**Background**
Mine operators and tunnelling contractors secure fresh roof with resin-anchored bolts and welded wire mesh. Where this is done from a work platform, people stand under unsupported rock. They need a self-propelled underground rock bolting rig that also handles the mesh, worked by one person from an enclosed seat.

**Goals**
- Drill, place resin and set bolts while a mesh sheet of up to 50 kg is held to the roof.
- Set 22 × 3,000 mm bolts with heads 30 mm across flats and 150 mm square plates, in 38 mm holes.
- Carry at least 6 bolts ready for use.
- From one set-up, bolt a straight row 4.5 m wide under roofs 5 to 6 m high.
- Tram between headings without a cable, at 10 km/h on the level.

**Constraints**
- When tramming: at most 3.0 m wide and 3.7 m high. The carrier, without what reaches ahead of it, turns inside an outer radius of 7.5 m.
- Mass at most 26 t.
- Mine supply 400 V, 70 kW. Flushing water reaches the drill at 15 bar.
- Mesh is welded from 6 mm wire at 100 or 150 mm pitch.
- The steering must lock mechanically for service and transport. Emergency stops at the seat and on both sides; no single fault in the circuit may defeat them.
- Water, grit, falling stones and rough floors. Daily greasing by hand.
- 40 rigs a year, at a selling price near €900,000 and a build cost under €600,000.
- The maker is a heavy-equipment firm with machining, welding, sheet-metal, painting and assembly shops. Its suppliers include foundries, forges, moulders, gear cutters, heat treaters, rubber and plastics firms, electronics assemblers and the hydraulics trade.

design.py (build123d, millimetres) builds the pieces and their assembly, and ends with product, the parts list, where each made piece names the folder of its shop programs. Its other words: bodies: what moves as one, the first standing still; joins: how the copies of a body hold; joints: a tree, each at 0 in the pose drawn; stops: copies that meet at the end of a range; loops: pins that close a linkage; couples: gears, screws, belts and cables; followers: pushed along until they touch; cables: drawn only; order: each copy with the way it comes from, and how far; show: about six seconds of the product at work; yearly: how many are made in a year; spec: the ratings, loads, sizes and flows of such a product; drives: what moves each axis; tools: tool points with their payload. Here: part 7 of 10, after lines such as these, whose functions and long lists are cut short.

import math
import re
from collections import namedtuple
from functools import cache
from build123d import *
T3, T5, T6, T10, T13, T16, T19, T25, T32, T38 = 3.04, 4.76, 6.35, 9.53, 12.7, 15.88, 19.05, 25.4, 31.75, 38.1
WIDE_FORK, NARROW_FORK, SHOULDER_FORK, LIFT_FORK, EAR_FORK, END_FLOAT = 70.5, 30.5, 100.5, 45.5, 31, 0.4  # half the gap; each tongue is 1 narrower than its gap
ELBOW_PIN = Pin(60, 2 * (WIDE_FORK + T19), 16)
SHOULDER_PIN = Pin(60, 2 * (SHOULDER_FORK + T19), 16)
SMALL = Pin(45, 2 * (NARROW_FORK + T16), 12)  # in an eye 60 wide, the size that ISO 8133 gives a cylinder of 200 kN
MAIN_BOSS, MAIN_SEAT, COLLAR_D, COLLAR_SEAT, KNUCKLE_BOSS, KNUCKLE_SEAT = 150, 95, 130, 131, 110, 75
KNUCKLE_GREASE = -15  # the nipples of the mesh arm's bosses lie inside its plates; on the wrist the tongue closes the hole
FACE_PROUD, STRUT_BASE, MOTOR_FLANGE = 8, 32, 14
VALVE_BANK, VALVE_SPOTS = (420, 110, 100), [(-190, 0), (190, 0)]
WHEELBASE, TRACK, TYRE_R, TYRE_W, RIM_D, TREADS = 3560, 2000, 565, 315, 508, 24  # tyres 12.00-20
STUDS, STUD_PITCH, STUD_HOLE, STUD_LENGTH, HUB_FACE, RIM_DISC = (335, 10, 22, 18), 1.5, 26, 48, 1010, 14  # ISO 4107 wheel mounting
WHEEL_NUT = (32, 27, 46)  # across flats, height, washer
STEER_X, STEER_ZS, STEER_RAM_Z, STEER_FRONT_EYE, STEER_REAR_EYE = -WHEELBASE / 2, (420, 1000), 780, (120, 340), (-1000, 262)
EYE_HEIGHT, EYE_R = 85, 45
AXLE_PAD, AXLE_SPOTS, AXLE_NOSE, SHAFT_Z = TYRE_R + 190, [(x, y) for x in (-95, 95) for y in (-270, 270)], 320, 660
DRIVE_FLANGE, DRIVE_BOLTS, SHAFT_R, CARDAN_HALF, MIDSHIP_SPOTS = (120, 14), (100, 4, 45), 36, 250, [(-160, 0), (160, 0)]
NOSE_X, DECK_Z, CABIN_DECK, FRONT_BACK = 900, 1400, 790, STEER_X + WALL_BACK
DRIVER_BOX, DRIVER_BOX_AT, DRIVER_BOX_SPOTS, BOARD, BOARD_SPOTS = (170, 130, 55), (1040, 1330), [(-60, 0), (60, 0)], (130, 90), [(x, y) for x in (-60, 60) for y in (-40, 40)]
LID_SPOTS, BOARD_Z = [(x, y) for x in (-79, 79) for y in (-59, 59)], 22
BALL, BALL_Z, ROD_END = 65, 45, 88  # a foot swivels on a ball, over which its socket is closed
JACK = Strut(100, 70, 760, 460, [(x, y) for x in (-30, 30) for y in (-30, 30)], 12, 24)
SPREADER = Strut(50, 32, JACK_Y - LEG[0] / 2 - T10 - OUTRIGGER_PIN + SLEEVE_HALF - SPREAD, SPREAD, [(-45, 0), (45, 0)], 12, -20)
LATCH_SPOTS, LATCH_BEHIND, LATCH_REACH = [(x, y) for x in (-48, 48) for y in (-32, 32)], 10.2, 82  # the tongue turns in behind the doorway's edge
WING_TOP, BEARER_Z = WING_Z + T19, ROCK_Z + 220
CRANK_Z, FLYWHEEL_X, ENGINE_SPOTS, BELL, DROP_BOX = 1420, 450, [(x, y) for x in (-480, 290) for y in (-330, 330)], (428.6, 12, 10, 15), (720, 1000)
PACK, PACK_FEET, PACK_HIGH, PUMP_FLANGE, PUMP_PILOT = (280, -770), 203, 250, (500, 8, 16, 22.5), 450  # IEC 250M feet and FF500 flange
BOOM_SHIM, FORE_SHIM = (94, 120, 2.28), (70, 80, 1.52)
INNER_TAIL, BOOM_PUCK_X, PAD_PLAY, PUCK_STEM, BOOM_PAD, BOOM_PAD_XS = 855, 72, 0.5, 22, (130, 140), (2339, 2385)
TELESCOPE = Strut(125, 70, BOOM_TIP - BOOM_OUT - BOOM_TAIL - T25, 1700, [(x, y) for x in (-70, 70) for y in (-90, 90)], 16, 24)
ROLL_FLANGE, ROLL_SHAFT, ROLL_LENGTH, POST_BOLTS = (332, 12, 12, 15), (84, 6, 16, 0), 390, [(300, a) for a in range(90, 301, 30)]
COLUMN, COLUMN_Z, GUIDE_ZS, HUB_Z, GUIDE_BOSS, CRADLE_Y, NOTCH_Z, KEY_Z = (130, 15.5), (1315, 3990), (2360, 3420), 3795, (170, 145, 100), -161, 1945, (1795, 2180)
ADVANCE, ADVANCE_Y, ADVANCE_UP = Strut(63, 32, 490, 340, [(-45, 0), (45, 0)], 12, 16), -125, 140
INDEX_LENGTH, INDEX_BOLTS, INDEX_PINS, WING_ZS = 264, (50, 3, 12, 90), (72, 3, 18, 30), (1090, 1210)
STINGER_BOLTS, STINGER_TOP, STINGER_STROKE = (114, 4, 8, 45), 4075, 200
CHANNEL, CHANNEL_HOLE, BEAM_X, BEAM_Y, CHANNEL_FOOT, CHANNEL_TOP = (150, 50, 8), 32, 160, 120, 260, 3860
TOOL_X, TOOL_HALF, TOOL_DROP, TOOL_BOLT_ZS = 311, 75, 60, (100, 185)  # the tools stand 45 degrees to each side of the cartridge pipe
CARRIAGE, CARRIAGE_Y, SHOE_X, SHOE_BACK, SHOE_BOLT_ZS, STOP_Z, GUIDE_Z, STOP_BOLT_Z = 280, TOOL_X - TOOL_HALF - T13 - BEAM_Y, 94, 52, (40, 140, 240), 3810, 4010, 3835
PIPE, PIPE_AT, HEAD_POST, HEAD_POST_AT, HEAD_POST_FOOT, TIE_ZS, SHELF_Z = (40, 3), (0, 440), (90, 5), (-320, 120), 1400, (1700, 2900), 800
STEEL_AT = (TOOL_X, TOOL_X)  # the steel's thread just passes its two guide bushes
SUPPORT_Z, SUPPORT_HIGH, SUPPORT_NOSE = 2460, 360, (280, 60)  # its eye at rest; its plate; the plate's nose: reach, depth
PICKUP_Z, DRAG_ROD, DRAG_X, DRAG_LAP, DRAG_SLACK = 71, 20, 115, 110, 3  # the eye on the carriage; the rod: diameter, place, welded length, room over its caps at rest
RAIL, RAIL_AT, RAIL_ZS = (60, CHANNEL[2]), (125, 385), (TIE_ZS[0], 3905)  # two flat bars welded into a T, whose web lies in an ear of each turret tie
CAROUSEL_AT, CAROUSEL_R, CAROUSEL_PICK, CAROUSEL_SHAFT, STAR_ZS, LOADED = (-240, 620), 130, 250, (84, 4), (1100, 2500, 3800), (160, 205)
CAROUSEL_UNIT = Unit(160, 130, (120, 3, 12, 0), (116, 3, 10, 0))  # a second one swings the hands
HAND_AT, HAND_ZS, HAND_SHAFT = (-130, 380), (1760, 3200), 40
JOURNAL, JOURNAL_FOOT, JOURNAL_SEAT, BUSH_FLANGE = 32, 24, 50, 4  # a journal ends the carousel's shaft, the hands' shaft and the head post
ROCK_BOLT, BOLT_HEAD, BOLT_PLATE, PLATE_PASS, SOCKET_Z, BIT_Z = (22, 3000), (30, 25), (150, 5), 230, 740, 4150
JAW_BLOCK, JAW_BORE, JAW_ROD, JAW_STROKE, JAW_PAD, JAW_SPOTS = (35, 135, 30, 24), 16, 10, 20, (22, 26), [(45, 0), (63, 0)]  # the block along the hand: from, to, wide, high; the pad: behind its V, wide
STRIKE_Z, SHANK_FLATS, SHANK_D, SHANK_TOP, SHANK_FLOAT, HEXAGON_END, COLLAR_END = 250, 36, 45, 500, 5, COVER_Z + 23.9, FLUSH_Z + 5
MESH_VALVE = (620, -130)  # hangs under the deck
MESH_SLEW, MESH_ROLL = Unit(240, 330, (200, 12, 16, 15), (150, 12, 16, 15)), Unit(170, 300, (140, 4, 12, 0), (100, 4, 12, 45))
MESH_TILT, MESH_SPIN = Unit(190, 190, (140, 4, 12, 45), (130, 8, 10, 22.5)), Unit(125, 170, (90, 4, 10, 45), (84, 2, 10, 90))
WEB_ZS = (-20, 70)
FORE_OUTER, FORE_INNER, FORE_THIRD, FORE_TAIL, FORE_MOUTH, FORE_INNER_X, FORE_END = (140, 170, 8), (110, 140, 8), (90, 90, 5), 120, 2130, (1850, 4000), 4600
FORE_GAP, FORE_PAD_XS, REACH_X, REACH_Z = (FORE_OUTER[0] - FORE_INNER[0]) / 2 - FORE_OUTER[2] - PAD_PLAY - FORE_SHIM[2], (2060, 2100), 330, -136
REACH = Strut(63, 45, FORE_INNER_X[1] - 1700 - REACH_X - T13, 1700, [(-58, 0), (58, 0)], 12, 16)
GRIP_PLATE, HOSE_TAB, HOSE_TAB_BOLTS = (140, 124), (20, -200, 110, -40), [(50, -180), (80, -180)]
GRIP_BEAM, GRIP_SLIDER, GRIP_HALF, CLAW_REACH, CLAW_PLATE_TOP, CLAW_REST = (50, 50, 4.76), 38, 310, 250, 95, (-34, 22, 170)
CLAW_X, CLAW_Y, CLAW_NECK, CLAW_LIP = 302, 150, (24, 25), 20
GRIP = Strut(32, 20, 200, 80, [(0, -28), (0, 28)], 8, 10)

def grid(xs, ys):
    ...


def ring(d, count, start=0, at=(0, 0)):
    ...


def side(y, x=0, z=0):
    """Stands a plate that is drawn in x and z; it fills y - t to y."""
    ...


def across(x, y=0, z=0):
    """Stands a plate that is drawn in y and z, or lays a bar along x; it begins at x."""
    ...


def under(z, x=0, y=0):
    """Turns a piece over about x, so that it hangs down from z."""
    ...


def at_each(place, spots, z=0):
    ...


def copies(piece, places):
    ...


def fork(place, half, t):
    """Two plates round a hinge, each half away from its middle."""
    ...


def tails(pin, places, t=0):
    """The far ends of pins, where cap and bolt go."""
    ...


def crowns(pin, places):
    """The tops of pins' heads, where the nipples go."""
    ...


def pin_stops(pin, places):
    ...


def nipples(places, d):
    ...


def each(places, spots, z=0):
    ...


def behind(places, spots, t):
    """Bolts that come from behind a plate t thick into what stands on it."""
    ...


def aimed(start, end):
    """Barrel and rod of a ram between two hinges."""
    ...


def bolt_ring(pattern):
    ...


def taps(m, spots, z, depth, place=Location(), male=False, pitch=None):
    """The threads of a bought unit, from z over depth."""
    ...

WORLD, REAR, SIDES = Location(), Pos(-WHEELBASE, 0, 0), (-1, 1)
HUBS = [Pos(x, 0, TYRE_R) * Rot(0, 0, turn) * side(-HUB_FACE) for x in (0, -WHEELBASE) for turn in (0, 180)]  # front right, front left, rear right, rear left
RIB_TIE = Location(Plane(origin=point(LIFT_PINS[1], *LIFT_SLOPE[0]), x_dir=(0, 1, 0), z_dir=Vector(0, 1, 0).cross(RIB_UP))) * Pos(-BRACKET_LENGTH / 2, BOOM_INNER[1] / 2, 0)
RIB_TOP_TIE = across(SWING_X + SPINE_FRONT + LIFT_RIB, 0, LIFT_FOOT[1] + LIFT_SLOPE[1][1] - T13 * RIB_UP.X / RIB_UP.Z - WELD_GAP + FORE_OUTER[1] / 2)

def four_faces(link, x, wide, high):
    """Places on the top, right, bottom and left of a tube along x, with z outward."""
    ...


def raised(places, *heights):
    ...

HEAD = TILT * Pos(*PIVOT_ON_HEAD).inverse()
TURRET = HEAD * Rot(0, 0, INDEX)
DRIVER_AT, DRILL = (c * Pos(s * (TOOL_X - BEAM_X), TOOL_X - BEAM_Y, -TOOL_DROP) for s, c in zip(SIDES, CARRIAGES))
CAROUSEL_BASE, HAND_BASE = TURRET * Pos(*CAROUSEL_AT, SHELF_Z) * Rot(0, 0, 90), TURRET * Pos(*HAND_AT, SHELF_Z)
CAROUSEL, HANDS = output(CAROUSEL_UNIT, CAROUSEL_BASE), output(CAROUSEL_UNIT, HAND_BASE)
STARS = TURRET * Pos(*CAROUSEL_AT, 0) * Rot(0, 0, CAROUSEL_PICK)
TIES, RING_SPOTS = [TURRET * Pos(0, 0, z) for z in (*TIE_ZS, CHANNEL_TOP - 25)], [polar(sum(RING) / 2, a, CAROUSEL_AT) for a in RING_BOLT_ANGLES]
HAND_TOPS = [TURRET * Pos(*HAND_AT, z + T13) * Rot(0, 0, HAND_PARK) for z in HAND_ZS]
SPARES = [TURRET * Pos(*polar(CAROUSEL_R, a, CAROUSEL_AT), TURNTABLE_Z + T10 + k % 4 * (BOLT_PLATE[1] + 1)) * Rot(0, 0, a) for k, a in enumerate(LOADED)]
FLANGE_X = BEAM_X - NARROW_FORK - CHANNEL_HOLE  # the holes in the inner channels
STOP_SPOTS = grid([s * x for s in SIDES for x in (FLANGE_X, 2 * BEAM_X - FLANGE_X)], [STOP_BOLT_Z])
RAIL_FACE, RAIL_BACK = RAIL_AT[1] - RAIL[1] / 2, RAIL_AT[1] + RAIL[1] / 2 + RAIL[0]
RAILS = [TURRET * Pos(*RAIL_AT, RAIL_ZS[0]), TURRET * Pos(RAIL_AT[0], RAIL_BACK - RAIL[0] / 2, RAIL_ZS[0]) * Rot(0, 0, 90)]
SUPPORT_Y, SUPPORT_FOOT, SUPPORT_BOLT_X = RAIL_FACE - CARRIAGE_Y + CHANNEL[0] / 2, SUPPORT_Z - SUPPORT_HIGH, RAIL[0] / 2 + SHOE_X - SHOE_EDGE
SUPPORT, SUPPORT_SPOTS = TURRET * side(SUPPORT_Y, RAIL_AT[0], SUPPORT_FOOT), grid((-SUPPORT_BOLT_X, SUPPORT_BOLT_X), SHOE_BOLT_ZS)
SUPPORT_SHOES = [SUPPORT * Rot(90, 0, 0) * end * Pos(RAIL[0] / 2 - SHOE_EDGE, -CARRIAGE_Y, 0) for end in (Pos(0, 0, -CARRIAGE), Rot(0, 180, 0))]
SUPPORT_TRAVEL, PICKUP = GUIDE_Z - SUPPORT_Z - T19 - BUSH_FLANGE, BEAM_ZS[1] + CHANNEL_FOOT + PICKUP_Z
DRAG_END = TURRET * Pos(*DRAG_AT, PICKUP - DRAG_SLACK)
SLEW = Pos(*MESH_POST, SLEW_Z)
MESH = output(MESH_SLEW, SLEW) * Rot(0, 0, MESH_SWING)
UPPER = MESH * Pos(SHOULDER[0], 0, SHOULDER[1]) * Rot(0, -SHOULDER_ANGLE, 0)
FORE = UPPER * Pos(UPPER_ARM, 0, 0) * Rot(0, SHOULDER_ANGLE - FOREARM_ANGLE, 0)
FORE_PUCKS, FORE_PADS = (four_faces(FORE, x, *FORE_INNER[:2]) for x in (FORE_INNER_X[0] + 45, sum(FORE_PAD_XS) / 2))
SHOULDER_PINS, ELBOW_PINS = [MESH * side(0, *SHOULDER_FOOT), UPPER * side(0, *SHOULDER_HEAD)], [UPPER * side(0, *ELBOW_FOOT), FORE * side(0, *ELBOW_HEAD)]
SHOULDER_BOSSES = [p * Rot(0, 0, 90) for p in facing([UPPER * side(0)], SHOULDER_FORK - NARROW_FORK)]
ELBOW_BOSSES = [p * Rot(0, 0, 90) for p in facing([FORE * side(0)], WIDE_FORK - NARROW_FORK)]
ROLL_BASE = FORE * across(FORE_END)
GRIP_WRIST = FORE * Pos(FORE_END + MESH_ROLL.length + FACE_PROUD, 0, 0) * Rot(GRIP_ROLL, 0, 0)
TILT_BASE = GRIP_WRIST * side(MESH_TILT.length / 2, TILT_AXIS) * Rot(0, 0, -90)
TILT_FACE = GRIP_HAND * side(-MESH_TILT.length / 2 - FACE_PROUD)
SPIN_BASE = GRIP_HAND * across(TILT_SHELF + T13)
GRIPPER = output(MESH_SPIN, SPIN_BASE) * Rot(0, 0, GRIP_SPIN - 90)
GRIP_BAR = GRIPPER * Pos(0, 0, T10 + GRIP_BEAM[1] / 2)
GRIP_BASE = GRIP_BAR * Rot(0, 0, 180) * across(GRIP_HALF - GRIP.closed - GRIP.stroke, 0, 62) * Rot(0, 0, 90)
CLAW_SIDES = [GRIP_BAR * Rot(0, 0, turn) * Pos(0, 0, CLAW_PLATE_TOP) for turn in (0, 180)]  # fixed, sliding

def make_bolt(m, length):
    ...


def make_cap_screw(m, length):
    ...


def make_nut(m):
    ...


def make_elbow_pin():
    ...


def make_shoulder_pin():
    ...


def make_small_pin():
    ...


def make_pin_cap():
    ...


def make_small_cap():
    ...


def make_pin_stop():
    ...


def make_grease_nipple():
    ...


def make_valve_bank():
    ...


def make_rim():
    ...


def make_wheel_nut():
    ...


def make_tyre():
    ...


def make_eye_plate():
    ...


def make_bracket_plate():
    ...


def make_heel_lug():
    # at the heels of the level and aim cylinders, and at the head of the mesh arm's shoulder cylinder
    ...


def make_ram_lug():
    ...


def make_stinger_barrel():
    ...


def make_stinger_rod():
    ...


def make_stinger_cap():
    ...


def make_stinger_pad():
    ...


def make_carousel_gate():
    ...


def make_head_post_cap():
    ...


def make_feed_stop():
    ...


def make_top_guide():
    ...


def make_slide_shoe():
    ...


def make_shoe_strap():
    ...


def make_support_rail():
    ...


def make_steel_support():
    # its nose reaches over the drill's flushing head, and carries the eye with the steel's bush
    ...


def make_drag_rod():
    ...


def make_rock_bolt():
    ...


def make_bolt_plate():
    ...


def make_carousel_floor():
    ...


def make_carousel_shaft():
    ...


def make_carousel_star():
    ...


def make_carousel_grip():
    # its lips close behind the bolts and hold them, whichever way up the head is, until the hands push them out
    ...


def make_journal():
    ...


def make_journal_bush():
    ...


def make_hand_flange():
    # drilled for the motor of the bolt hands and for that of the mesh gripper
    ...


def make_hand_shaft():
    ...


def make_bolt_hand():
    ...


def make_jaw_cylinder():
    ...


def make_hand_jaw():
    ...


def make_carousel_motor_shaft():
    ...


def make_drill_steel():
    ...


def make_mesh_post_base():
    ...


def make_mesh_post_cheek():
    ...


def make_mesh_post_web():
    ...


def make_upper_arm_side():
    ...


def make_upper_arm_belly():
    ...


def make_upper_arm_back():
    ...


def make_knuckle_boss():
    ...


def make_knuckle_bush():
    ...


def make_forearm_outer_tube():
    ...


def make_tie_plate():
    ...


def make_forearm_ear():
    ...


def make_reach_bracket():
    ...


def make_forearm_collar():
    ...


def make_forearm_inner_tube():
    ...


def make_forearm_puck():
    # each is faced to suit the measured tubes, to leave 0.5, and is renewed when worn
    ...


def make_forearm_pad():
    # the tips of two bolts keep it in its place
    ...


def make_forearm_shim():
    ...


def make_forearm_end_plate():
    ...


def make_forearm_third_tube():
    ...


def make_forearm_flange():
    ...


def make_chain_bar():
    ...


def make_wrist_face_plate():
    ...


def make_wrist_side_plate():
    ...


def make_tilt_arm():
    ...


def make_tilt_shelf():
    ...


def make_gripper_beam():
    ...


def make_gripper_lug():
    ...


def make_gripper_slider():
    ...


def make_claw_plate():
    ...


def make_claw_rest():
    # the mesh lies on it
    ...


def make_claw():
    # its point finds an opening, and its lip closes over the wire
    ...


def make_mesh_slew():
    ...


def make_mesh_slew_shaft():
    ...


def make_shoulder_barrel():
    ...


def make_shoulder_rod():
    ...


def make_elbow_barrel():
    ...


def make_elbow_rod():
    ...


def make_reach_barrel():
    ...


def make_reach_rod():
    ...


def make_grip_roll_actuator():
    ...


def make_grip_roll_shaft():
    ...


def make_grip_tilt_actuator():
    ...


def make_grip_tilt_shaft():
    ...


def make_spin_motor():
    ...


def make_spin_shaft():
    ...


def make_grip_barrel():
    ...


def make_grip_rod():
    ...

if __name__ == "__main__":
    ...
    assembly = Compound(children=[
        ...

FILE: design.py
        HANDS * make_carousel_motor_shaft(),  # Carousel motor shaft
        *copies(make_bolt(12, 30), behind([CAROUSEL_BASE], bolt_ring(CAROUSEL_UNIT.base), T19)),  # Bolt M12x30
        *copies(make_bolt(12, 30), behind([HAND_BASE], bolt_ring(CAROUSEL_UNIT.base), T19)),  # Bolt M12x30
        HANDS * make_hand_flange(),  # Hand flange
        HANDS * Pos(0, 0, T10) * make_hand_shaft(),  # Hand shaft
        *copies(make_bolt_hand(), [p * Pos(0, 0, -T13) for p in HAND_TOPS]),  # Bolt hand
        TURRET * Pos(*HAND_AT, GUIDE_Z - JOURNAL_FOOT - 1) * make_journal(),  # Journal
        *copies(make_jaw_cylinder(), HAND_TOPS),  # Jaw cylinder
        *copies(make_hand_jaw(), HAND_TOPS),  # Hand jaw
        *copies(make_cap_screw(8, 25), behind(HAND_TOPS, JAW_SPOTS, T13)),  # Screw M8x25
        *copies(make_bolt(10, 25), at_each(HANDS, bolt_ring(CAROUSEL_UNIT.out), T10)),  # Bolt M10x25
        CAROUSEL * make_carousel_floor(),  # Carousel floor
        CAROUSEL * Pos(0, 0, T10) * make_carousel_shaft(),  # Carousel shaft
        *copies(make_carousel_star(), [STARS * Pos(0, 0, z) for z in STAR_ZS]),  # Carousel star
        TURRET * Pos(*CAROUSEL_AT, GUIDE_Z - JOURNAL_FOOT - 1) * make_journal(),  # Journal
        *copies(make_carousel_grip(), [STARS * Pos(0, 0, z + T10) for z in STAR_ZS[::2]]),  # Carousel grip
        *copies(make_bolt(10, 25), at_each(CAROUSEL, bolt_ring(CAROUSEL_UNIT.out), T10)),  # Bolt M10x25
        SPARES[0] * make_rock_bolt(),  # Rock bolt
        SPARES[0] * Pos(0, 0, BOLT_HEAD[1]) * make_bolt_plate(),  # Bolt plate
        SPARES[1] * make_rock_bolt(),  # Rock bolt
        SPARES[1] * Pos(0, 0, BOLT_HEAD[1]) * make_bolt_plate(),  # Bolt plate
        DRIVER_AT * Pos(0, 0, SOCKET_Z - BOLT_HEAD[1]) * make_rock_bolt(),  # Rock bolt
        DRIVER_AT * Pos(0, 0, SOCKET_Z) * make_bolt_plate(),  # Bolt plate
        *copies(make_carousel_gate(), [p * Pos(0, 0, T13) for p in TIES]),  # Carousel gate
        *copies(make_bolt(10, 25), each(TIES, RING_SPOTS, 2 * T13)),  # Bolt M10x25
        TURRET * side(BEAM_Y + CHANNEL[0] / 2 + T13) * make_feed_stop(),  # Feed stop
        TURRET * Pos(0, 0, GUIDE_Z) * make_top_guide(),  # Top guide
        *copies(make_journal_bush(), at_each(TURRET, (CAROUSEL_AT, HAND_AT), GUIDE_Z)),  # Journal bush
        TURRET * Pos(*STEEL_AT, GUIDE_Z) * make_journal_bush(),  # Journal bush
        *copies(make_cap_screw(12, 45), behind([TURRET * side(BEAM_Y + CHANNEL[0] / 2)], STOP_SPOTS, T13)),  # Screw M12x45
        *copies(make_nut(12), at_each(TURRET * side(BEAM_Y + CHANNEL[0] / 2), STOP_SPOTS, CHANNEL[2])),  # Nut M12
        TURRET * Pos(*HEAD_POST_AT, GUIDE_Z + T19) * make_head_post_cap(),  # Head post cap
        TURRET * Pos(*HEAD_POST_AT, GUIDE_Z + T19 + 24) * make_cap_screw(16, 50),  # Screw M16x50
        DRILL * Pos(0, 0, SHANK_TOP) * make_drill_steel(),  # Drill steel
        *copies(make_cap_screw(12, 45), at_each(TURRET * side(BEAM_Y - CHANNEL[0] / 2 - 15), grid((-FLANGE_X, FLANGE_X), WING_ZS))),  # Screw M12x45
        *copies(make_nut(12), behind([TURRET * side(BEAM_Y - CHANNEL[0] / 2)], grid((-FLANGE_X, FLANGE_X), WING_ZS), CHANNEL[2])),  # Nut M12
        # head: stinger
        HEAD * Pos(0, 0, COLUMN_Z[1]) * make_stinger_barrel(),  # Stinger barrel
        HEAD * Pos(0, 0, COLUMN_Z[1]) * make_stinger_rod(),  # Stinger rod
        *copies(make_cap_screw(8, 25), at_each(HEAD, bolt_ring(STINGER_BOLTS), COLUMN_Z[1] + 12)),  # Screw M8x25
        HEAD * Pos(0, 0, STINGER_TOP) * make_stinger_cap(),  # Stinger cap
        HEAD * Pos(0, 0, STINGER_TOP + 40) * make_stinger_pad(),  # Stinger pad
        # mesh arm: post
        under(DECK_Z - T10, *MESH_VALVE) * make_valve_bank(),  # Valve bank
        *copies(make_bolt(10, 25), behind([under(DECK_Z - T10, *MESH_VALVE)], VALVE_SPOTS, T10)),  # Bolt M10x25
        SLEW * make_mesh_slew(),  # Mesh slew
        MESH * make_mesh_slew_shaft(),  # Mesh slew shaft
        *copies(make_cap_screw(16, 50), behind([SLEW], bolt_ring(MESH_SLEW.base), T25)),  # Screw M16x50
        MESH * make_mesh_post_base(),  # Mesh post base
        *copies(make_ram_lug(), fork(SHOULDER_PINS[0] * Rot(0, 0, 180), NARROW_FORK, T16)),  # Ram lug
        MESH * across(-120) * make_mesh_post_web(),  # Mesh post web
        *copies(make_mesh_post_cheek(), fork(MESH * side(0), SHOULDER_FORK, T19)),  # Mesh post cheek
        *copies(make_cap_screw(16, 50), at_each(MESH, bolt_ring(MESH_SLEW.out), T25)),  # Screw M16x50
        # mesh arm: upper arm
        UPPER * Pos(0, 0, WEB_ZS[0]) * make_upper_arm_belly(),  # Upper arm belly
        *copies(make_heel_lug(), fork(SHOULDER_PINS[1], NARROW_FORK, T16)),  # Heel lug
        *copies(make_ram_lug(), fork(ELBOW_PINS[0], NARROW_FORK, T16)),  # Ram lug
        *copies(make_upper_arm_side(), fork(UPPER * side(0), WIDE_FORK, T19)),  # Upper arm side
        UPPER * Pos(0, 0, WEB_ZS[1]) * make_upper_arm_back(),  # Upper arm back
        UPPER * side(T19 / 2, 1120, WEB_ZS[1] + T10) * make_eye_plate(),  # Eye plate
        *copies(make_knuckle_boss(), SHOULDER_BOSSES),  # Knuckle boss
        *copies(make_knuckle_bush(), SHOULDER_BOSSES),  # Knuckle bush
        *copies(make_grease_nipple(), nipples([p * Pos(0, 0, KNUCKLE_GREASE) for p in SHOULDER_BOSSES], KNUCKLE_BOSS)),  # Grease nipple
        *copies(make_shoulder_pin(), [UPPER * side(0)]),  # Shoulder pin
        *copies(make_pin_stop(), pin_stops(SHOULDER_PIN, [UPPER * side(0)])),  # Pin stop
        *copies(make_pin_cap(), tails(SHOULDER_PIN, [UPPER * side(0)])),  # Pin cap
        *copies(make_bolt(16, 40), tails(SHOULDER_PIN, [UPPER * side(0)], T10)),  # Bolt M16x40
        aimed(*SHOULDER_PINS)[0] * make_shoulder_barrel(),  # Shoulder barrel
        aimed(*SHOULDER_PINS)[1] * make_shoulder_rod(),  # Shoulder rod
        *copies(make_small_pin(), SHOULDER_PINS[:1]),  # Small pin
        *copies(make_pin_stop(), pin_stops(SMALL, SHOULDER_PINS[:1])),  # Pin stop
        *copies(make_grease_nipple(), crowns(SMALL, SHOULDER_PINS[:1])),  # Grease nipple
        *copies(make_small_cap(), tails(SMALL, SHOULDER_PINS[:1])),  # Small cap
        *copies(make_bolt(12, 30), tails(SMALL, SHOULDER_PINS[:1], T10)),  # Bolt M12x30
        *copies(make_small_pin(), SHOULDER_PINS[1:]),  # Small pin
        *copies(make_pin_stop(), pin_stops(SMALL, SHOULDER_PINS[1:])),  # Pin stop
        *copies(make_grease_nipple(), crowns(SMALL, SHOULDER_PINS[1:])),  # Grease nipple
        *copies(make_small_cap(), tails(SMALL, SHOULDER_PINS[1:])),  # Small cap
        *copies(make_bolt(12, 30), tails(SMALL, SHOULDER_PINS[1:], T10)),  # Bolt M12x30

        # mesh arm: forearm
        FORE * across(FORE_TAIL + T13) * make_forearm_outer_tube(),  # Forearm outer tube
        FORE * across(FORE_TAIL) * make_tie_plate(),  # Tie plate
        *copies(make_forearm_ear(), fork(FORE * side(0), NARROW_FORK, T16)),  # Forearm ear
        *copies(make_knuckle_boss(), ELBOW_BOSSES),  # Knuckle boss
        FORE * across(REACH_X, 0, REACH_Z) * make_reach_bracket(),  # Reach bracket
        FORE * across(FORE_MOUTH - T13) * make_forearm_collar(),  # Forearm collar
        *copies(make_knuckle_bush(), ELBOW_BOSSES),  # Knuckle bush
        *copies(make_grease_nipple(), nipples([p * Pos(0, 0, KNUCKLE_GREASE) for p in ELBOW_BOSSES], KNUCKLE_BOSS)),  # Grease nipple
        FORE * across(FORE_INNER_X[0]) * make_forearm_inner_tube(),  # Forearm inner tube
        FORE * across(FORE_INNER_X[1]) * make_forearm_end_plate(),  # Forearm end plate
        FORE * across(FORE_INNER_X[1] + T25) * make_forearm_third_tube(),  # Forearm third tube
        FORE * across(FORE_END - T13) * make_forearm_flange(),  # Forearm flange
        *copies(make_chain_bar(), fork(FORE * side(0), 26, T6)),  # Chain bar
        *copies(make_forearm_puck(), FORE_PUCKS),  # Forearm puck
        *copies(make_forearm_pad(), raised(FORE_PADS, PAD_PLAY)),  # Forearm pad
        *copies(make_forearm_shim(), raised(FORE_PADS, PAD_PLAY + FORE_GAP)),  # Forearm shim
        *copies(make_forearm_shim(), raised(four_faces(FORE, sum(FORE_PAD_XS) / 2, *FORE_OUTER[:2]), 0, FORE_SHIM[2])),  # Forearm shim
        *copies(make_bolt(8, 16), each(four_faces(FORE, 0, *FORE_OUTER[:2]), grid(FORE_PAD_XS, [0]), 2 * FORE_SHIM[2])),  # Bolt M8x16
        FORE * across(REACH_X + T13, 0, REACH_Z) * make_reach_barrel(),  # Reach barrel
        FORE * across(FORE_INNER_X[1], 0, REACH_Z) * make_reach_rod(),  # Reach rod
        *copies(make_bolt(12, 30), behind([FORE * across(REACH_X + T13, 0, REACH_Z)], REACH.spots, T13)),  # Bolt M12x30
        FORE * across(FORE_INNER_X[1] + T25, 0, REACH_Z) * make_cap_screw(16, 50),  # Screw M16x50
        *copies(make_elbow_pin(), [FORE * side(0)]),  # Elbow pin
        *copies(make_pin_stop(), pin_stops(ELBOW_PIN, [FORE * side(0)])),  # Pin stop
        *copies(make_pin_cap(), tails(ELBOW_PIN, [FORE * side(0)])),  # Pin cap
        *copies(make_bolt(16, 40), tails(ELBOW_PIN, [FORE * side(0)], T10)),  # Bolt M16x40
        aimed(*ELBOW_PINS)[0] * make_elbow_barrel(),  # Elbow barrel
        aimed(*ELBOW_PINS)[1] * make_elbow_rod(),  # Elbow rod
        *copies(make_small_pin(), ELBOW_PINS[:1]),  # Small pin
        *copies(make_pin_stop(), pin_stops(SMALL, ELBOW_PINS[:1])),  # Pin stop
        *copies(make_grease_nipple(), crowns(SMALL, ELBOW_PINS[:1])),  # Grease nipple
        *copies(make_small_cap(), tails(SMALL, ELBOW_PINS[:1])),  # Small cap
        *copies(make_bolt(12, 30), tails(SMALL, ELBOW_PINS[:1], T10)),  # Bolt M12x30
        *copies(make_small_pin(), ELBOW_PINS[1:]),  # Small pin
        *copies(make_pin_stop(), pin_stops(SMALL, ELBOW_PINS[1:])),  # Pin stop
        *copies(make_grease_nipple(), crowns(SMALL, ELBOW_PINS[1:])),  # Grease nipple
        *copies(make_small_cap(), tails(SMALL, ELBOW_PINS[1:])),  # Small cap
        *copies(make_bolt(12, 30), tails(SMALL, ELBOW_PINS[1:], T10)),  # Bolt M12x30
        # mesh arm: wrist and gripper
        ROLL_BASE * Rot(0, 0, -90) * make_grip_roll_actuator(),  # Grip roll actuator
        GRIP_WRIST * across(0) * make_grip_roll_shaft(),  # Grip roll shaft
        *copies(make_bolt(12, 30), behind([ROLL_BASE], bolt_ring(MESH_ROLL.base), T13)),  # Bolt M12x30
        GRIP_WRIST * across(0) * make_wrist_face_plate(),  # Wrist face plate
        GRIP_WRIST * side(MESH_TILT.length / 2 + T13) * make_wrist_side_plate(),  # Wrist side plate
        *copies(make_bolt(8, 16), at_each(GRIP_WRIST * side(MESH_TILT.length / 2), HOSE_TAB_BOLTS)),  # Bolt M8x16
        *copies(make_bolt(12, 30), at_each(GRIP_WRIST * across(0), bolt_ring(MESH_ROLL.out), T13)),  # Bolt M12x30
        TILT_BASE * make_grip_tilt_actuator(),  # Grip tilt actuator
        TILT_FACE * make_grip_tilt_shaft(),  # Grip tilt shaft
        *copies(make_bolt(12, 30), behind([TILT_BASE], bolt_ring(MESH_TILT.base), T13)),  # Bolt M12x30
        TILT_FACE * make_tilt_arm(),  # Tilt arm
        SPIN_BASE * Pos(0, 0, -T13) * make_tilt_shelf(),  # Tilt shelf
        SPIN_BASE * make_spin_motor(),  # Spin motor
        GRIPPER * make_spin_shaft(),  # Spin shaft
        *copies(make_bolt(10, 25), behind([SPIN_BASE], bolt_ring(MESH_SPIN.base), T13)),  # Bolt M10x25
        *copies(make_bolt(10, 25), at_each(TILT_FACE, bolt_ring(MESH_TILT.out), T13)),  # Bolt M10x25
        GRIPPER * make_hand_flange(),  # Hand flange
        GRIPPER * side(-GRIP_PLATE[1] / 2) * make_eye_plate(),  # Eye plate
        GRIP_BAR * across(GRIP.stroke + 10 - GRIP_HALF) * make_gripper_beam(),  # Gripper beam
        GRIP_BAR * across(GRIP.closed + GRIP.stroke - GRIP_HALF) * make_gripper_lug(),  # Gripper lug
        GRIP_BAR * across(GRIP_HALF) * make_claw_plate(),  # Claw plate
        *copies(make_claw_rest(), at_each(CLAW_SIDES[0], grid([GRIP_HALF], (-CLAW_REACH, CLAW_REACH - CLAW_REST[2])))),  # Claw rest
        *copies(make_claw(), [CLAW_SIDES[0] * side(s * CLAW_Y + T13 / 2, CLAW_X, T13) for s in SIDES]),  # Claw
        *copies(make_bolt(10, 25), at_each(GRIPPER, bolt_ring(MESH_SPIN.out), T10)),  # Bolt M10x25
        GRIP_BASE * make_grip_barrel(),  # Grip barrel
        GRIP_BASE * Pos(0, 0, GRIP.closed + GRIP.stroke) * make_grip_rod(),  # Grip rod
        *copies(make_cap_screw(8, 25), behind([GRIP_BASE], GRIP.spots, T10)),  # Screw M8x25
        GRIP_BAR * Rot(0, 0, 180) * across(GRIP_HALF) * make_claw_plate(),  # Claw plate
        GRIP_BAR * across(-GRIP_HALF) * make_gripper_slider(),  # Gripper slider
        *copies(make_claw_rest(), at_each(CLAW_SIDES[1], grid([GRIP_HALF], (-CLAW_REACH, CLAW_REACH - CLAW_REST[2])))),  # Claw rest
        *copies(make_claw(), [CLAW_SIDES[1] * side(s * CLAW_Y + T13 / 2, CLAW_X, T13) for s in SIDES]),  # Claw
        GRIP_BASE * Pos(0, 0, GRIP.closed + GRIP.stroke + T13) * make_bolt(10, 25),  # Bolt M10x25
        # wheels
        HUBS[0] * make_rim(),  # Rim
        HUBS[0] * make_tyre(),  # Tyre
        *copies(make_wheel_nut(), at_each(HUBS[0], bolt_ring(STUDS), RIM_DISC)),  # Wheel nut
        HUBS[1] * make_rim(),  # Rim
        HUBS[1] * make_tyre(),  # Tyre
        *copies(make_wheel_nut(), at_each(HUBS[1], bolt_ring(STUDS), RIM_DISC)),  # Wheel nut
        HUBS[2] * make_rim(),  # Rim
        HUBS[2] * make_tyre(),  # Tyre
        *copies(make_wheel_nut(), at_each(HUBS[2], bolt_ring(STUDS), RIM_DISC)),  # Wheel nut
        HUBS[3] * make_rim(),  # Rim
        HUBS[3] * make_tyre(),  # Tyre
        *copies(make_wheel_nut(), at_each(HUBS[3], bolt_ring(STUDS), RIM_DISC)),  # Wheel nut
        *copies(make_support_rail(), RAILS),  # Support rail
        TURRET * side(RAIL_FACE, RAIL_AT[0], SUPPORT_FOOT) * Rot(0, 0, -90) * make_pin_stop(),  # Pin stop
        TURRET * Pos(DRAG_X, TOOL_X - TOOL_HALF, PICKUP) * make_eye_plate(),  # Eye plate
        SUPPORT * make_steel_support(),  # Steel support
        TURRET * Pos(STEEL_AT[0] - EYE_HEIGHT, STEEL_AT[1], SUPPORT_Z) * Rot(0, 0, -90) * make_eye_plate(),  # Eye plate
        TURRET * Pos(*STEEL_AT, SUPPORT_Z) * make_journal_bush(),  # Journal bush
        *copies(make_slide_shoe(), SUPPORT_SHOES),  # Slide shoe
        *copies(make_shoe_strap(), [SUPPORT * Pos(s * SUPPORT_BOLT_X, 0, SHOE_BACK - CARRIAGE_Y - T3) for s in SIDES]),  # Shoe strap
        *copies(make_bolt(10, 65), behind([SUPPORT], SUPPORT_SPOTS, CARRIAGE_Y - SHOE_BACK + T3)),  # Bolt M10x65
        DRAG_END * make_drag_rod(),  # Drag rod
        *copies(make_small_cap(), [DRAG_END * under(z) for z in (0, -T10)]),  # Small cap
        DRAG_END * under(-2 * T10) * make_cap_screw(12, 45),  # Screw M12x45
        # the plates that close the swing post's ribs
        RIB_TIE * make_bracket_plate(),  # Bracket plate
        RIB_TOP_TIE * make_tie_plate(),  # Tie plate
    ])

# ---------------------------------------------------------------- the product

S235, S355, S460, ALLOY, SHAFT, CASE, CAST = "mild steel S235", "structural steel S355", "structural steel S460", "alloy steel 42CrMo4", "hardened shaft steel", "case-hardening steel 16MnCr5", "cast steel"
BRONZE, HARD_BRONZE, STAINLESS, ACETAL, FR4 = "phosphor bronze", "bronze CuAl10", "stainless steel 304", "acetal (POM)", "FR4"
RUBBER, NITRILE, EPDM = "rubber NR", "rubber NBR", "rubber EPDM"
ORANGE, PALE, YELLOW, SLATE, GREY, DARK, BLACK = "#f04e14 paint", "#d9dcdc paint", "#e8c020 paint", "#596066 paint", "#9da2a6 paint", "#33363a paint", "#17181a paint"
WHITE, AMBER, RED, BLUE, GREEN, GLASS, RUBBER_BLACK = "#f6f6ff plastic", "#f08a3c plastic", "#c81e1e plastic", "#1f5fb8 paint", "green", "clear", "black rubber"
STEEL, CHROME, ZINC, SHOE, BLUE_SEAL, BARE = "blackened steel", "chrome", "zinc steel", "#e8561c plastic", "#2f78d8 plastic", None


def names(text):
    """Copies by name; "Pin-1..3" stands for Pin-1, Pin-2 and Pin-3."""
    return [f"{piece}-{k}" for piece, first, last in re.findall(r"([^, ][^,]*)-(\d+)(?:\.\.(\d+))?", text) for k in range(int(first), int(last or first) + 1)]


def made(name, material, finish):
    return name, {"folder": name.lower().replace(" ", "_"), "material": material, "finish": finish or material}


def bought(name, sold_as, finish, kg, threads=(), material="steel", **more):
    return name, {"bought": sold_as, "finish": finish, "material": material, "grams": 1000 * kg, **({"threads": threads} if threads else {}), **more}


def joined(kind, copy, others):
    return [[copy, other, kind] for other in names(others)]


def put(copies, *moves, **more):
    """A step of assembly; the moves lead from the place outward."""
    moves = [Vector(m) for m in moves]
    how = {"from": list(moves[0].normalized()), "travel": moves[0].length} if len(moves) == 1 else {"path": [list(m) for m in moves]} if moves else {}
    return {"put": names(copies) or [copies], **how, **more}


def group(name, steps, *moves):
    return [{"group": name, "steps": steps}, put("@" + name, *moves)]


PIECES = dict([
    made("Main pin", ALLOY, ZINC),
    made("Elbow pin", ALLOY, ZINC),
    made("Shoulder pin", ALLOY, ZINC),
    made("Knuckle pin", ALLOY, ZINC),
    made("Small pin", ALLOY, ZINC),
    made("Lift pin", ALLOY, ZINC),
    made("Pin cap", S355, ORANGE),
    made("Small cap", S355, ORANGE),
    made("Pin stop", S355, ORANGE),
    made("Main collar", S355, ORANGE),
    made("Main boss", S355, ORANGE),
    made("Main bush", HARD_BRONZE, BARE),
    bought("Grease nipple", "grease nipple DIN 71412 A M6", ZINC, 0.004, taps(6, [(0, 0)], 0, -6, male=True)),
    bought("Valve bank", "proportional valve bank, 11 sections with port reliefs and isolated CAN drivers, 24 V 1.2 A", BLACK, 24, taps(10, VALVE_SPOTS, 0, 20)),
    bought("Lamp", "LED work lamp 24 V 50 W", BLACK, 1.1, taps(10, [(0, 0)], 0, 24)),
    bought("Lamp lens", "LED work lamp 24 V 50 W", WHITE, 0.15, material="PC"),
    bought("Stop button", "emergency stop station, latching, 2 NC contacts with direct opening, 24 V 6 A", RED, 0.35, taps(8, [(-25, 0), (25, 0)], 0, 18), material="PC"),
    made("Front side plate", S355, ORANGE),
    made("Nose wall", S355, ORANGE),
    made("Hinge wall", S355, ORANGE),
    made("Bulkhead", S355, ORANGE),
    made("Axle plate", S355, ORANGE),
    made("Cabin deck", S355, ORANGE),
    made("Mesh deck", S355, ORANGE),
    made("Belly plate", S355, ORANGE),
    made("Nose doubler", S355, ORANGE),
    made("Slew shelf", S355, ORANGE),
    made("Steering lug", S355, ORANGE),
    made("Steering yoke", S355, ORANGE),
    made("Lock bar", S355, "#c81e1e paint"),
    made("Swing lug", S355, ORANGE),
    made("Swing ram lug", S355, ORANGE),
    made("Outrigger sleeve", S355, ORANGE),
    made("Sleeve end", S355, ORANGE),
    made("Sleeve collar", S355, ORANGE),
    made("Lamp guard", S235, ORANGE),
    made("Fender arm", S355, ORANGE),
    made("Fender", S235, ORANGE),
    made("Fender wall", S235, ORANGE),
    made("Wheel chock", S235, YELLOW),
    made("Chock strap", S235, ORANGE),
    made("Step side", S235, ORANGE),
    made("Step tread", S235, YELLOW),
    made("Step riser", S235, ORANGE),
    made("Valve box back", S235, ORANGE),
    made("Valve box shell", S235, ORANGE),
    made("Valve box rim", S235, ORANGE),
    made("Valve box cover", S235, ORANGE),
    made("Cover handle", S235, ORANGE),
    made("Hatch", S235, ORANGE),
    bought("Driver box", "die-cast enclosure IP66 170 x 130 x 55 with glands", GREY, 0.75, taps(8, DRIVER_BOX_SPOTS, 0, 16) + taps(3, BOARD_SPOTS, BOARD_Z, -9) + taps(3, LID_SPOTS, DRIVER_BOX[2], -10), material="aluminium"),
    bought("Driver box lid", "lid with gasket for the enclosure 170 x 130", GREY, 0.2, material="aluminium"),
    made("Driver board", FR4, GREEN),
    made("Shooter gland", EPDM, RUBBER_BLACK),
    made("Shooter tube", S235, ORANGE),
    made("Shooter collar", S355, ORANGE),
    bought("Shooter cap", "cam-lock clamp cap for 60 tube with gasket and air valve, 7 bar", GREY, 0.7, material="aluminium"),
    made("Outrigger", S460, ORANGE),
    made("Weld pad", S355, ORANGE),
    made("Doubler", S355, ORANGE),
    made("Jack leg", S355, ORANGE),
    made("Jack cap", S355, ORANGE),
    made("Jack guide", S355, ORANGE),
    bought("Jack foot", "swivel foot 240 for 170 kN, on a hardened ball 65 with an M24 stem", ORANGE, 10.8),
    bought("Ball stud", "swivel foot 240 for 170 kN, on a hardened ball 65 with an M24 stem", STEEL, 1.4, taps(JACK.end, [(0, 0)], ROD_END + 35, -35, male=True)),
    bought("Jack barrel", "hydraulic cylinder 100/70 x 460 with lock valve", ORANGE, 26, taps(JACK.m, JACK.spots, 0, STRUT_BASE - 3)),
    bought("Jack rod", "hydraulic cylinder 100/70 x 460 with lock valve", CHROME, 21, taps(JACK.end, [(0, 0)], 0, -2 * JACK.end)),
    bought("Spreader barrel", "hydraulic cylinder 50/32 x 640 with a cross tube on its rod", BLACK, 16, taps(SPREADER.m, SPREADER.spots, 0, STRUT_BASE - 3)),
    bought("Spreader rod", "hydraulic cylinder 50/32 x 640 with a cross tube on its rod", CHROME, 12),
    bought("Axle", "planetary drive axle 20:1 with wet disc and spring brakes", DARK, 620, taps(24, AXLE_SPOTS, AXLE_PAD - TYRE_R, -50) + taps(10, ring(*DRIVE_BOLTS, (0, SHAFT_Z - TYRE_R)), AXLE_NOSE, -20, across(0))),
    bought("Hub", "planetary drive axle 20:1 with wet disc and spring brakes", DARK, 120, taps(STUDS[2], bolt_ring(STUDS), STUD_LENGTH, -STUD_LENGTH, male=True, pitch=STUD_PITCH)),
    bought("Rim", "wheel 12.00-20, foam filled, on an 8.5 rim", GREY, 62),
    bought("Tyre", "wheel 12.00-20, foam filled, on an 8.5 rim", RUBBER_BLACK, 235, material="rubber NR"),
    bought("Wheel nut", "wheel nut M22 x 1.5 with captive washer, ISO 7575", ZINC, 0.15, taps(STUDS[2], [(0, 0)], 0, WHEEL_NUT[1], pitch=STUD_PITCH)),
    bought("Front shaft", "splined drive shaft to the front axle with midship bearing and serrated flanges, 5 kNm", BLACK, 34, taps(10, ring(*DRIVE_BOLTS), -STEER_X - AXLE_NOSE - CARDAN_HALF, -20)),
    bought("Middle shaft", "splined drive shaft from the gearbox with midship bearing and serrated flanges, 5 kNm", BLACK, 19, taps(10, ring(*DRIVE_BOLTS), -STEER_X - DROP_BOX[1] - 30 - CARDAN_HALF, -20)),
    bought("Cardan yoke", "double cardan joint for 45 degrees with slip spline and serrated flanges, 5 kNm", BLACK, 9),
    bought("Cardan fork", "double cardan joint for 45 degrees with slip spline and serrated flanges, 5 kNm", BLACK, 8),
    bought("Rear shaft", "drive shaft to the rear axle with two universal joints, slip spline and serrated flanges, 5 kNm", BLACK, 7),
    bought("Rear coupling", "drive shaft to the rear axle with two universal joints, slip spline and serrated flanges, 5 kNm", BLACK, 9),
    bought("Engine", "diesel engine, 4 cylinders, 110 kW, Stage IIIA, with alternator, starter and exhaust purifier", DARK, 430, taps(BELL[2], ring(BELL[0], BELL[1], BELL[3], (0, CRANK_Z - BEARER_Z - T19)), FLYWHEEL_X, -25, across(0))),
    bought("Gearbox", "powershift gearbox with torque converter and steering pump, SAE 3", DARK, 390, taps(10, ring(*DRIVE_BOLTS, (0, SHAFT_Z - CRANK_Z)), DROP_BOX[1] + 30 - FLYWHEEL_X, -20, across(0)) + taps(10, ring(*DRIVE_BOLTS, (0, SHAFT_Z - CRANK_Z)), DROP_BOX[0] - 30 - FLYWHEEL_X, 20, across(0))),
    bought("Radiator", "radiator with charge air and oil cooler", BLACK, 75),
    bought("Steering barrel", "hydraulic cylinder 100/50 x 460 with bushed eyes", ORANGE, 22),
    bought("Steering rod", "hydraulic cylinder 100/50 x 460 with bushed eyes", CHROME, 15),
    made("Cabin floor", S355, PALE),
    made("Cabin door wall", S355, PALE),
    made("Cabin left wall", S355, PALE),
    made("Cabin front post", S355, PALE),
    made("Cabin rear post", S355, PALE),
    made("Cabin rail", S355, PALE),
    made("Cabin front wall", S355, PALE),
    made("Cabin rear wall", S355, PALE),
    made("Cabin knee", S235, PALE),
    made("Cabin roof", S235, PALE),
    made("Lamp bracket", S235, PALE),
    made("Handrail", S235, YELLOW),
    made("Antenna mast", S235, PALE),
    made("Guard hoop", S235, BLACK),
    made("Guard bar", S235, BLACK),
    made("Guard cheek", S235, BLACK),
    made("Door", S235, PALE),
    made("Side window seal", RUBBER, RUBBER_BLACK),
    made("Screen seal", RUBBER, RUBBER_BLACK),
    bought("Side glass", "laminated glass 8 mm, cut to the side window", GLASS, 15, material="glass"),
    bought("Screen glass", "laminated glass 8 mm, cut to the screen, with one hole", GLASS, 21, material="glass"),
    bought("Hinge leaf", "weld-on door hinge with a stop at 100 degrees", PALE, 0.45),
    bought("Hinge socket", "weld-on door hinge with a stop at 100 degrees", PALE, 0.5),
    bought("Door handle", "quarter-turn cab door latch with detents, worked from both sides", BLACK, 0.6, taps(8, LATCH_SPOTS, 0, 18)),
    bought("Door latch", "quarter-turn cab door latch with detents, worked from both sides", BLACK, 0.4),
    bought("Horn", "horn 24 V 3 A", GREY, 0.9, taps(10, [(0, 0)], 0, 20)),
    bought("Beacon", "flashing LED beacon 24 V 10 W", AMBER, 0.5, taps(10, [(0, 0)], 0, 24), material="PC"),
    bought("Grommet", "rubber grommet 60 for walls to 6.35", RUBBER_BLACK, 0.02, material=EPDM),
    bought("Cabin mount", "half of a two-piece cab mount 100 x 40 of rubber, with a neck and a steel sleeve for M20", RUBBER_BLACK, 1),
    bought("Seat", "operator's suspension seat with belt", BLACK, 45, material="foam and steel"),
    bought("Console", "control panel with two joysticks, key switch, reset button and display, 24 V", DARK, 38, material="sheet steel"),
    made("Rear side plate", S355, ORANGE),
    made("Tail side plate", S355, ORANGE),
    made("Rear nose wall", S355, ORANGE),
    made("Steering ear", S355, ORANGE),
    made("Steering heel lug", S355, ORANGE),
    made("Trunnion wall", S355, ORANGE),
    made("Engine bearer", S355, ORANGE),
    made("Wing", S355, ORANGE),
    made("Wing gusset", S355, ORANGE),
    made("Mudguard", S235, ORANGE),
    made("Tail deck", S355, ORANGE),
    made("Tail skirt", S355, ORANGE),
    made("Bumper", S355, ORANGE),
    made("Reel stand", S355, ORANGE),
    made("Reel seat", S355, ORANGE),
    made("Reel pedestal", S355, ORANGE),
    made("Hood post", S355, ORANGE),
    made("Hood arch", S355, ORANGE),
    made("Hood wall", S235, ORANGE),
    made("Hood", S235, ORANGE),
    made("Left hood", S235, ORANGE),
    made("Hood roof", S235, ORANGE),
    made("Intake cowl", S235, ORANGE),
    made("Hood scoop", S235, ORANGE),
    made("Eye plate", S355, ORANGE),
    made("Side panel", S235, SLATE),
    made("Bin", S235, ORANGE),
    made("Bin side", S235, ORANGE),
    made("Bin arm", S355, ORANGE),
    made("Rack arm", S355, ORANGE),
    made("Rack end", S355, ORANGE),
    made("Cradle plate", S355, ORANGE),
    made("Cradle ear", S355, ORANGE),
    bought("Main motor", "induction motor 55 kW 400 V 100 A, IEC 250M, on slide rails", DARK, 420, taps(PUMP_FLANGE[2], ring(PUMP_FLANGE[0], PUMP_FLANGE[1], PUMP_FLANGE[3], (0, PACK_HIGH)), -370, 22, across(0))),
    bought("Pump group", "piston pump 120 l/min 210 bar with two gear pumps and a power regulator that holds the motor to 50 kW, on a bell housing", BLACK, 120),
    made("Tank floor", S235, ORANGE),
    made("Oil tank shell", S235, ORANGE),
    made("Fuel tank shell", S235, ORANGE),
    made("Tank end", S235, ORANGE),
    bought("Tank filler", "weld-in filler with breather, strainer and level gauge", BLACK, 2.2),
    bought("Tank outlet", "weld-in tank port 50 with strainer, shut-off valve, drain plug and swivel elbow", ZINC, 1.6),
    bought("Oil cooler", "shell-and-tube oil cooler 30 kW with a 10 micron return filter, for 150 l/min of oil and 33 l/min of water at 20 bar", GREY, 27),
    bought("Compressor", "screw compressor 1 m3/min 7 bar with 7.5 kW motor and oiler", GREY, 150),
    bought("Water pump", "water booster pump 33 l/min 20 bar with 4 kW motor", BLUE, 70),
    bought("Battery", "battery 12 V 95 Ah in its tray, with a 250 A terminal fuse", BLACK, 25, material="lead and PP"),
    bought("Cabinet", "switch cabinet IP55: breaker and main contactor 160 A with mirror contact, star-delta starter, overload and earth-fault relays, two force-guided engine run relays, 8 kVA transformer, charger, 24 V fuses", ORANGE, 480, material="sheet steel"),
    made("Reel flange", S235, ORANGE),
    made("Reel drum", S235, ORANGE),
    made("Reel disc", S235, ORANGE),
    made("Reel shaft", S355, ORANGE),
    bought("Cable coil", "trailing cable 56 mm, 3 x 50 mm2 with earth and pilot, 90 m", RUBBER_BLACK, 450, material="rubber and copper"),
    bought("Reel motor", "hydraulic gear motor 600 Nm with bearing and water swivel", BLACK, 34),
    bought("Reel motor hub", "hydraulic gear motor 600 Nm with bearing and water swivel", STEEL, 6),
    bought("Slip ring case", "hydraulic gear motor 600 Nm with bearing and slip ring 4 x 160 A 1000 V", GREY, 48),
    bought("Slip ring hub", "hydraulic gear motor 600 Nm with bearing and slip ring 4 x 160 A 1000 V", STEEL, 6),
    made("Post spine", S355, ORANGE),

    made("Post ear", S355, ORANGE),
    made("Root lug", S355, ORANGE),
    made("Root pin", SHAFT, STEEL),
    made("Root cap", S355, ORANGE),
    made("Lift foot lug", S355, ORANGE),
    made("Swing lever", S355, ORANGE),
    made("Boom outer tube", S355, ORANGE),
    made("Boom tail plate", S355, ORANGE),
    made("Root ear", S355, ORANGE),
    made("Root boss", S355, ORANGE),
    made("Root bush", BRONZE, BARE),
    made("Lift head lug", S355, ORANGE),
    made("Mouth doubler", S355, ORANGE),
    made("Mouth collar", S355, ORANGE),
    made("Boom cover", S235, ORANGE),
    made("Boom cover top", S235, ORANGE),
    made("Valve plate", S235, ORANGE),
    made("Hose hanger", S235, ORANGE),
    made("Rest bracket", S355, ORANGE),
    made("Rest pad", RUBBER, RUBBER_BLACK),
    made("Boom inner tube", S355, ORANGE),
    made("Puck", BRONZE, BARE),
    made("Boom pad", BRONZE, BARE),
    made("Boom shim", STAINLESS, BARE),
    made("Tip plate", S355, ORANGE),
    made("Tip lug", S355, ORANGE),
    made("Bracket plate", S355, ORANGE),
    made("Level gusset", S355, ORANGE),
    made("Heel lug", S355, ORANGE),
    made("Cardan link", ALLOY, ORANGE),
    made("Wrist hoop", S235, ORANGE),
    made("Wrist rail", S235, ORANGE),
    bought("Swing barrel", "hydraulic cylinder 100/50 x 620 with bushed eyes and counterbalance valves", ORANGE, 27),
    bought("Swing rod", "hydraulic cylinder 100/50 x 620 with bushed eyes and counterbalance valves", CHROME, 17),
    bought("Lift barrel", "hydraulic cylinder 180/90 x 540 with bushed eyes and counterbalance valves", ORANGE, 130),
    bought("Lift rod", "hydraulic cylinder 180/90 x 540 with bushed eyes and counterbalance valves", CHROME, 80),
    bought("Telescope barrel", "hydraulic cylinder 125/70 x 1700 with stop tube, ports in its base and counterbalance valves", BLACK, 135, taps(TELESCOPE.m, TELESCOPE.spots, 0, STRUT_BASE - 3)),
    bought("Telescope rod", "hydraulic cylinder 125/70 x 1700 with stop tube, ports in its base and counterbalance valves", CHROME, 92, taps(TELESCOPE.end, [(0, 0)], 0, -2 * TELESCOPE.end)),
    bought("Level barrel", "hydraulic cylinder 110/56 x 315 with bushed eyes and counterbalance valves", ORANGE, 30),
    bought("Level rod", "hydraulic cylinder 110/56 x 315 with bushed eyes and counterbalance valves", CHROME, 18),
    bought("Aim barrel", "hydraulic cylinder 110/56 x 320 with clevises, pin stops and counterbalance valves", ORANGE, 30),
    bought("Aim rod", "hydraulic cylinder 110/56 x 320 with clevises, pin stops and counterbalance valves", ORANGE, 18),
    made("Cross ear", S355, ORANGE),
    made("Cross tongue", S355, ORANGE),
    made("Cross bar", S355, ORANGE),
    made("Level eye lug", S355, ORANGE),
    made("Wrist plate", S355, ORANGE),
    made("Wrist lug", S355, ORANGE),
    made("Aim eye lug", S355, ORANGE),
    made("Spindle", S355, ORANGE),
    made("Spindle end", S355, ORANGE),
    made("Roll spacer", S355, ORANGE),
    made("Roll seat", S355, ORANGE),
    made("Roll bush", BRONZE, BARE),
    made("Roll housing", CAST, ORANGE),
    bought("Roll actuator", "helical rotary actuator 360 degrees, 16 kNm driving and 40 kNm holding, with counterbalance valves", ORANGE, 140),
    bought("Roll shaft", "helical rotary actuator 360 degrees, 16 kNm driving and 40 kNm holding, with counterbalance valves", STEEL, 55, taps(ROLL_SHAFT[2], bolt_ring(ROLL_SHAFT), 0, 32)),
    made("Hose comb", S235, ORANGE),
    made("Arm base", S355, ORANGE),
    made("Arm web", S355, ORANGE),
    made("Arm round", S355, ORANGE),
    made("Arm wall", S235, ORANGE),
    made("Arm top", S355, ORANGE),
    made("Pivot lug", S355, ORANGE),
    made("Ram lug", S355, ORANGE),
    made("Tower", S235, ORANGE),
    made("Head box back", S235, ORANGE),
    made("Head box post", S235, ORANGE),
    made("Head box cover", S235, ORANGE),
    made("Roll guard", S235, ORANGE),
    made("Roll rail", S235, ORANGE),
    bought("Angle sensor", "two-axis inclination sensor, CAN, 24 V", WHITE, 0.6, taps(8, [(0, 0)], 0, 18), material="aluminium"),
    bought("Tilt barrel", "hydraulic cylinder 80/45 x 365 with bushed eyes and counterbalance valves", ORANGE, 14),
    bought("Tilt rod", "hydraulic cylinder 80/45 x 365 with bushed eyes and counterbalance valves", CHROME, 8.5),
    made("Cradle back", S355, ORANGE),
    made("Pivot ear", S355, ORANGE),
    made("Cradle gusset", S355, ORANGE),
    made("Cradle horn", S355, ORANGE),
    made("Guide saddle", S355, ORANGE),
    made("Guide boss", S355, ORANGE),
    made("Guide bush", BRONZE, BARE),
    bought("Wiper", "steel-cased wiper 130 x 145 x 9/12", RUBBER_BLACK, 0.07, material=NITRILE),
    made("Key guide", S355, ORANGE),
    made("Column", S355, ORANGE),
    made("Column key", S355, ORANGE),
    made("Column foot", S355, ORANGE),
    bought("Advance barrel", "hydraulic cylinder 63/32 x 340 with counterbalance valves", ORANGE, 7.5, taps(ADVANCE.m, ADVANCE.spots, 0, STRUT_BASE - 3)),
    bought("Advance rod", "hydraulic cylinder 63/32 x 340 with counterbalance valves", CHROME, 3.6, taps(ADVANCE.end, [(0, 0)], 0, -2 * ADVANCE.end)),
    bought("Index actuator", "vane actuator 90 degrees 3.6 kNm with drive pins and detents at 45 degrees", ORANGE, 22),
    bought("Index shaft", "vane actuator 90 degrees 3.6 kNm with drive pins and detents at 45 degrees", STEEL, 9),
    bought("Stinger barrel", "hydraulic cylinder 70/56 x 200 with a head flange and a reducing valve at 32 bar", BLACK, 8),
    bought("Stinger rod", "hydraulic cylinder 70/56 x 200 with a head flange and a reducing valve at 32 bar", CHROME, 7, taps(20, [(0, 0)], STINGER_TOP - COLUMN_Z[1], -40)),
    made("Stinger cap", S355, ORANGE),
    bought("Stinger pad", "rubber buffer 170 x 55 with an M20 stud", RUBBER_BLACK, 2.2, taps(20, [(0, 0)], 0, -70, male=True), material="rubber NR"),
    made("Bolting channel", S355, ORANGE),
    made("Drilling channel", S355, ORANGE),
    made("Turret tie", S355, ORANGE),
    made("Turret shelf", S355, ORANGE),
    made("Idler cheek", S355, ORANGE),
    made("Beam end", S355, ORANGE),
    made("Beam spacer", S355, ORANGE),
    made("Motor cheek", S355, ORANGE),
    made("Feed foot", S355, ORANGE),
    made("Bolting guard", S235, ORANGE),
    made("Drilling guard", S235, ORANGE),
    made("Cartridge pipe", S235, ORANGE),
    made("Head post", S355, ORANGE),
    made("Head post foot", S355, ORANGE),
    made("Head post cap", S355, ORANGE),
    made("Feed stop", S355, ORANGE),
    made("Top guide", S355, ORANGE),
    made("Carriage plate", S355, ORANGE),
    made("Chain anchor", S355, ORANGE),
    made("Slide shoe", ACETAL, SHOE),
    made("Shoe strap", S235, ORANGE),
    made("Support rail", S355, ORANGE),
    made("Steel support", S355, ORANGE),
    made("Drag rod", S355, ORANGE),
    bought("Drive sprocket", "sprocket 16B-1, 15 teeth, bore 32 with keyway", STEEL, 2.1),
    bought("Idler sprocket", f"idler sprocket 16B-1, 15 teeth, bushed bore {SMALL.d}", STEEL, 1.9),
    bought("Bolting chain", "roller chain 16B-1, 315 links", ORANGE, 20),
    bought("Drilling chain", "roller chain 16B-1, 297 links", ORANGE, 19),
    bought("Chain link", "forked end link for chain 16B-1 with take-up slot", STEEL, 0.3),
    bought("Feed motor", "orbital hydraulic motor 315 cm3 with holding brake and a reducing valve at 110 bar", ORANGE, 11),
    bought("Feed motor shaft", "orbital hydraulic motor 315 cm3 with holding brake and a reducing valve at 110 bar", STEEL, 0.7),
    bought("Bolt driver", "hydraulic motor 250 Nm 400 rpm for driving bolts, with a 30 socket", PALE, 39, [t for z in TOOL_BOLT_ZS for t in taps(16, [(0, z)], TOOL_HALF, -30, side(0))]),
    bought("Driver socket", "hydraulic motor 250 Nm 400 rpm for driving bolts, with a 30 socket", ORANGE, 4.5),
    bought("Rock bolt", "rock bolt 22 x 3000 with a forged head", STEEL, 9, prop=True),
    bought("Bolt plate", "rock bolt plate 150 x 150 x 5", STEEL, 0.85, prop=True),
    made("Carousel floor", S355, ORANGE),
    made("Carousel shaft", S355, ORANGE),
    made("Carousel star", S355, GREY),
    made("Carousel grip", RUBBER, RUBBER_BLACK),
    made("Journal", S355, ORANGE),
    made("Journal bush", BRONZE, BARE),
    made("Hand flange", S355, ORANGE),
    made("Hand shaft", S355, ORANGE),
    made("Bolt hand", S355, ORANGE),
    bought("Jaw cylinder", "hydraulic block cylinder 16/10 x 22 with hardened V-pad, lock valve and reducing valve set to 50 bar", BLACK, 0.5, taps(8, JAW_SPOTS, 0, 16)),
    bought("Hand jaw", "hydraulic block cylinder 16/10 x 22 with hardened V-pad, lock valve and reducing valve set to 50 bar", STEEL, 0.2),
    made("Carousel gate", S355, ORANGE),
    bought("Carousel motor", "hydraulic indexing motor 200 Nm with adjustable stops", ORANGE, 9, taps(CAROUSEL_UNIT.base[2], bolt_ring(CAROUSEL_UNIT.base), 0, 24)),
    bought("Carousel motor shaft", "hydraulic indexing motor 200 Nm with adjustable stops", STEEL, 7, taps(CAROUSEL_UNIT.out[2], bolt_ring(CAROUSEL_UNIT.out), 0, -20)),
    made("Drill back cover", S355, GREY),
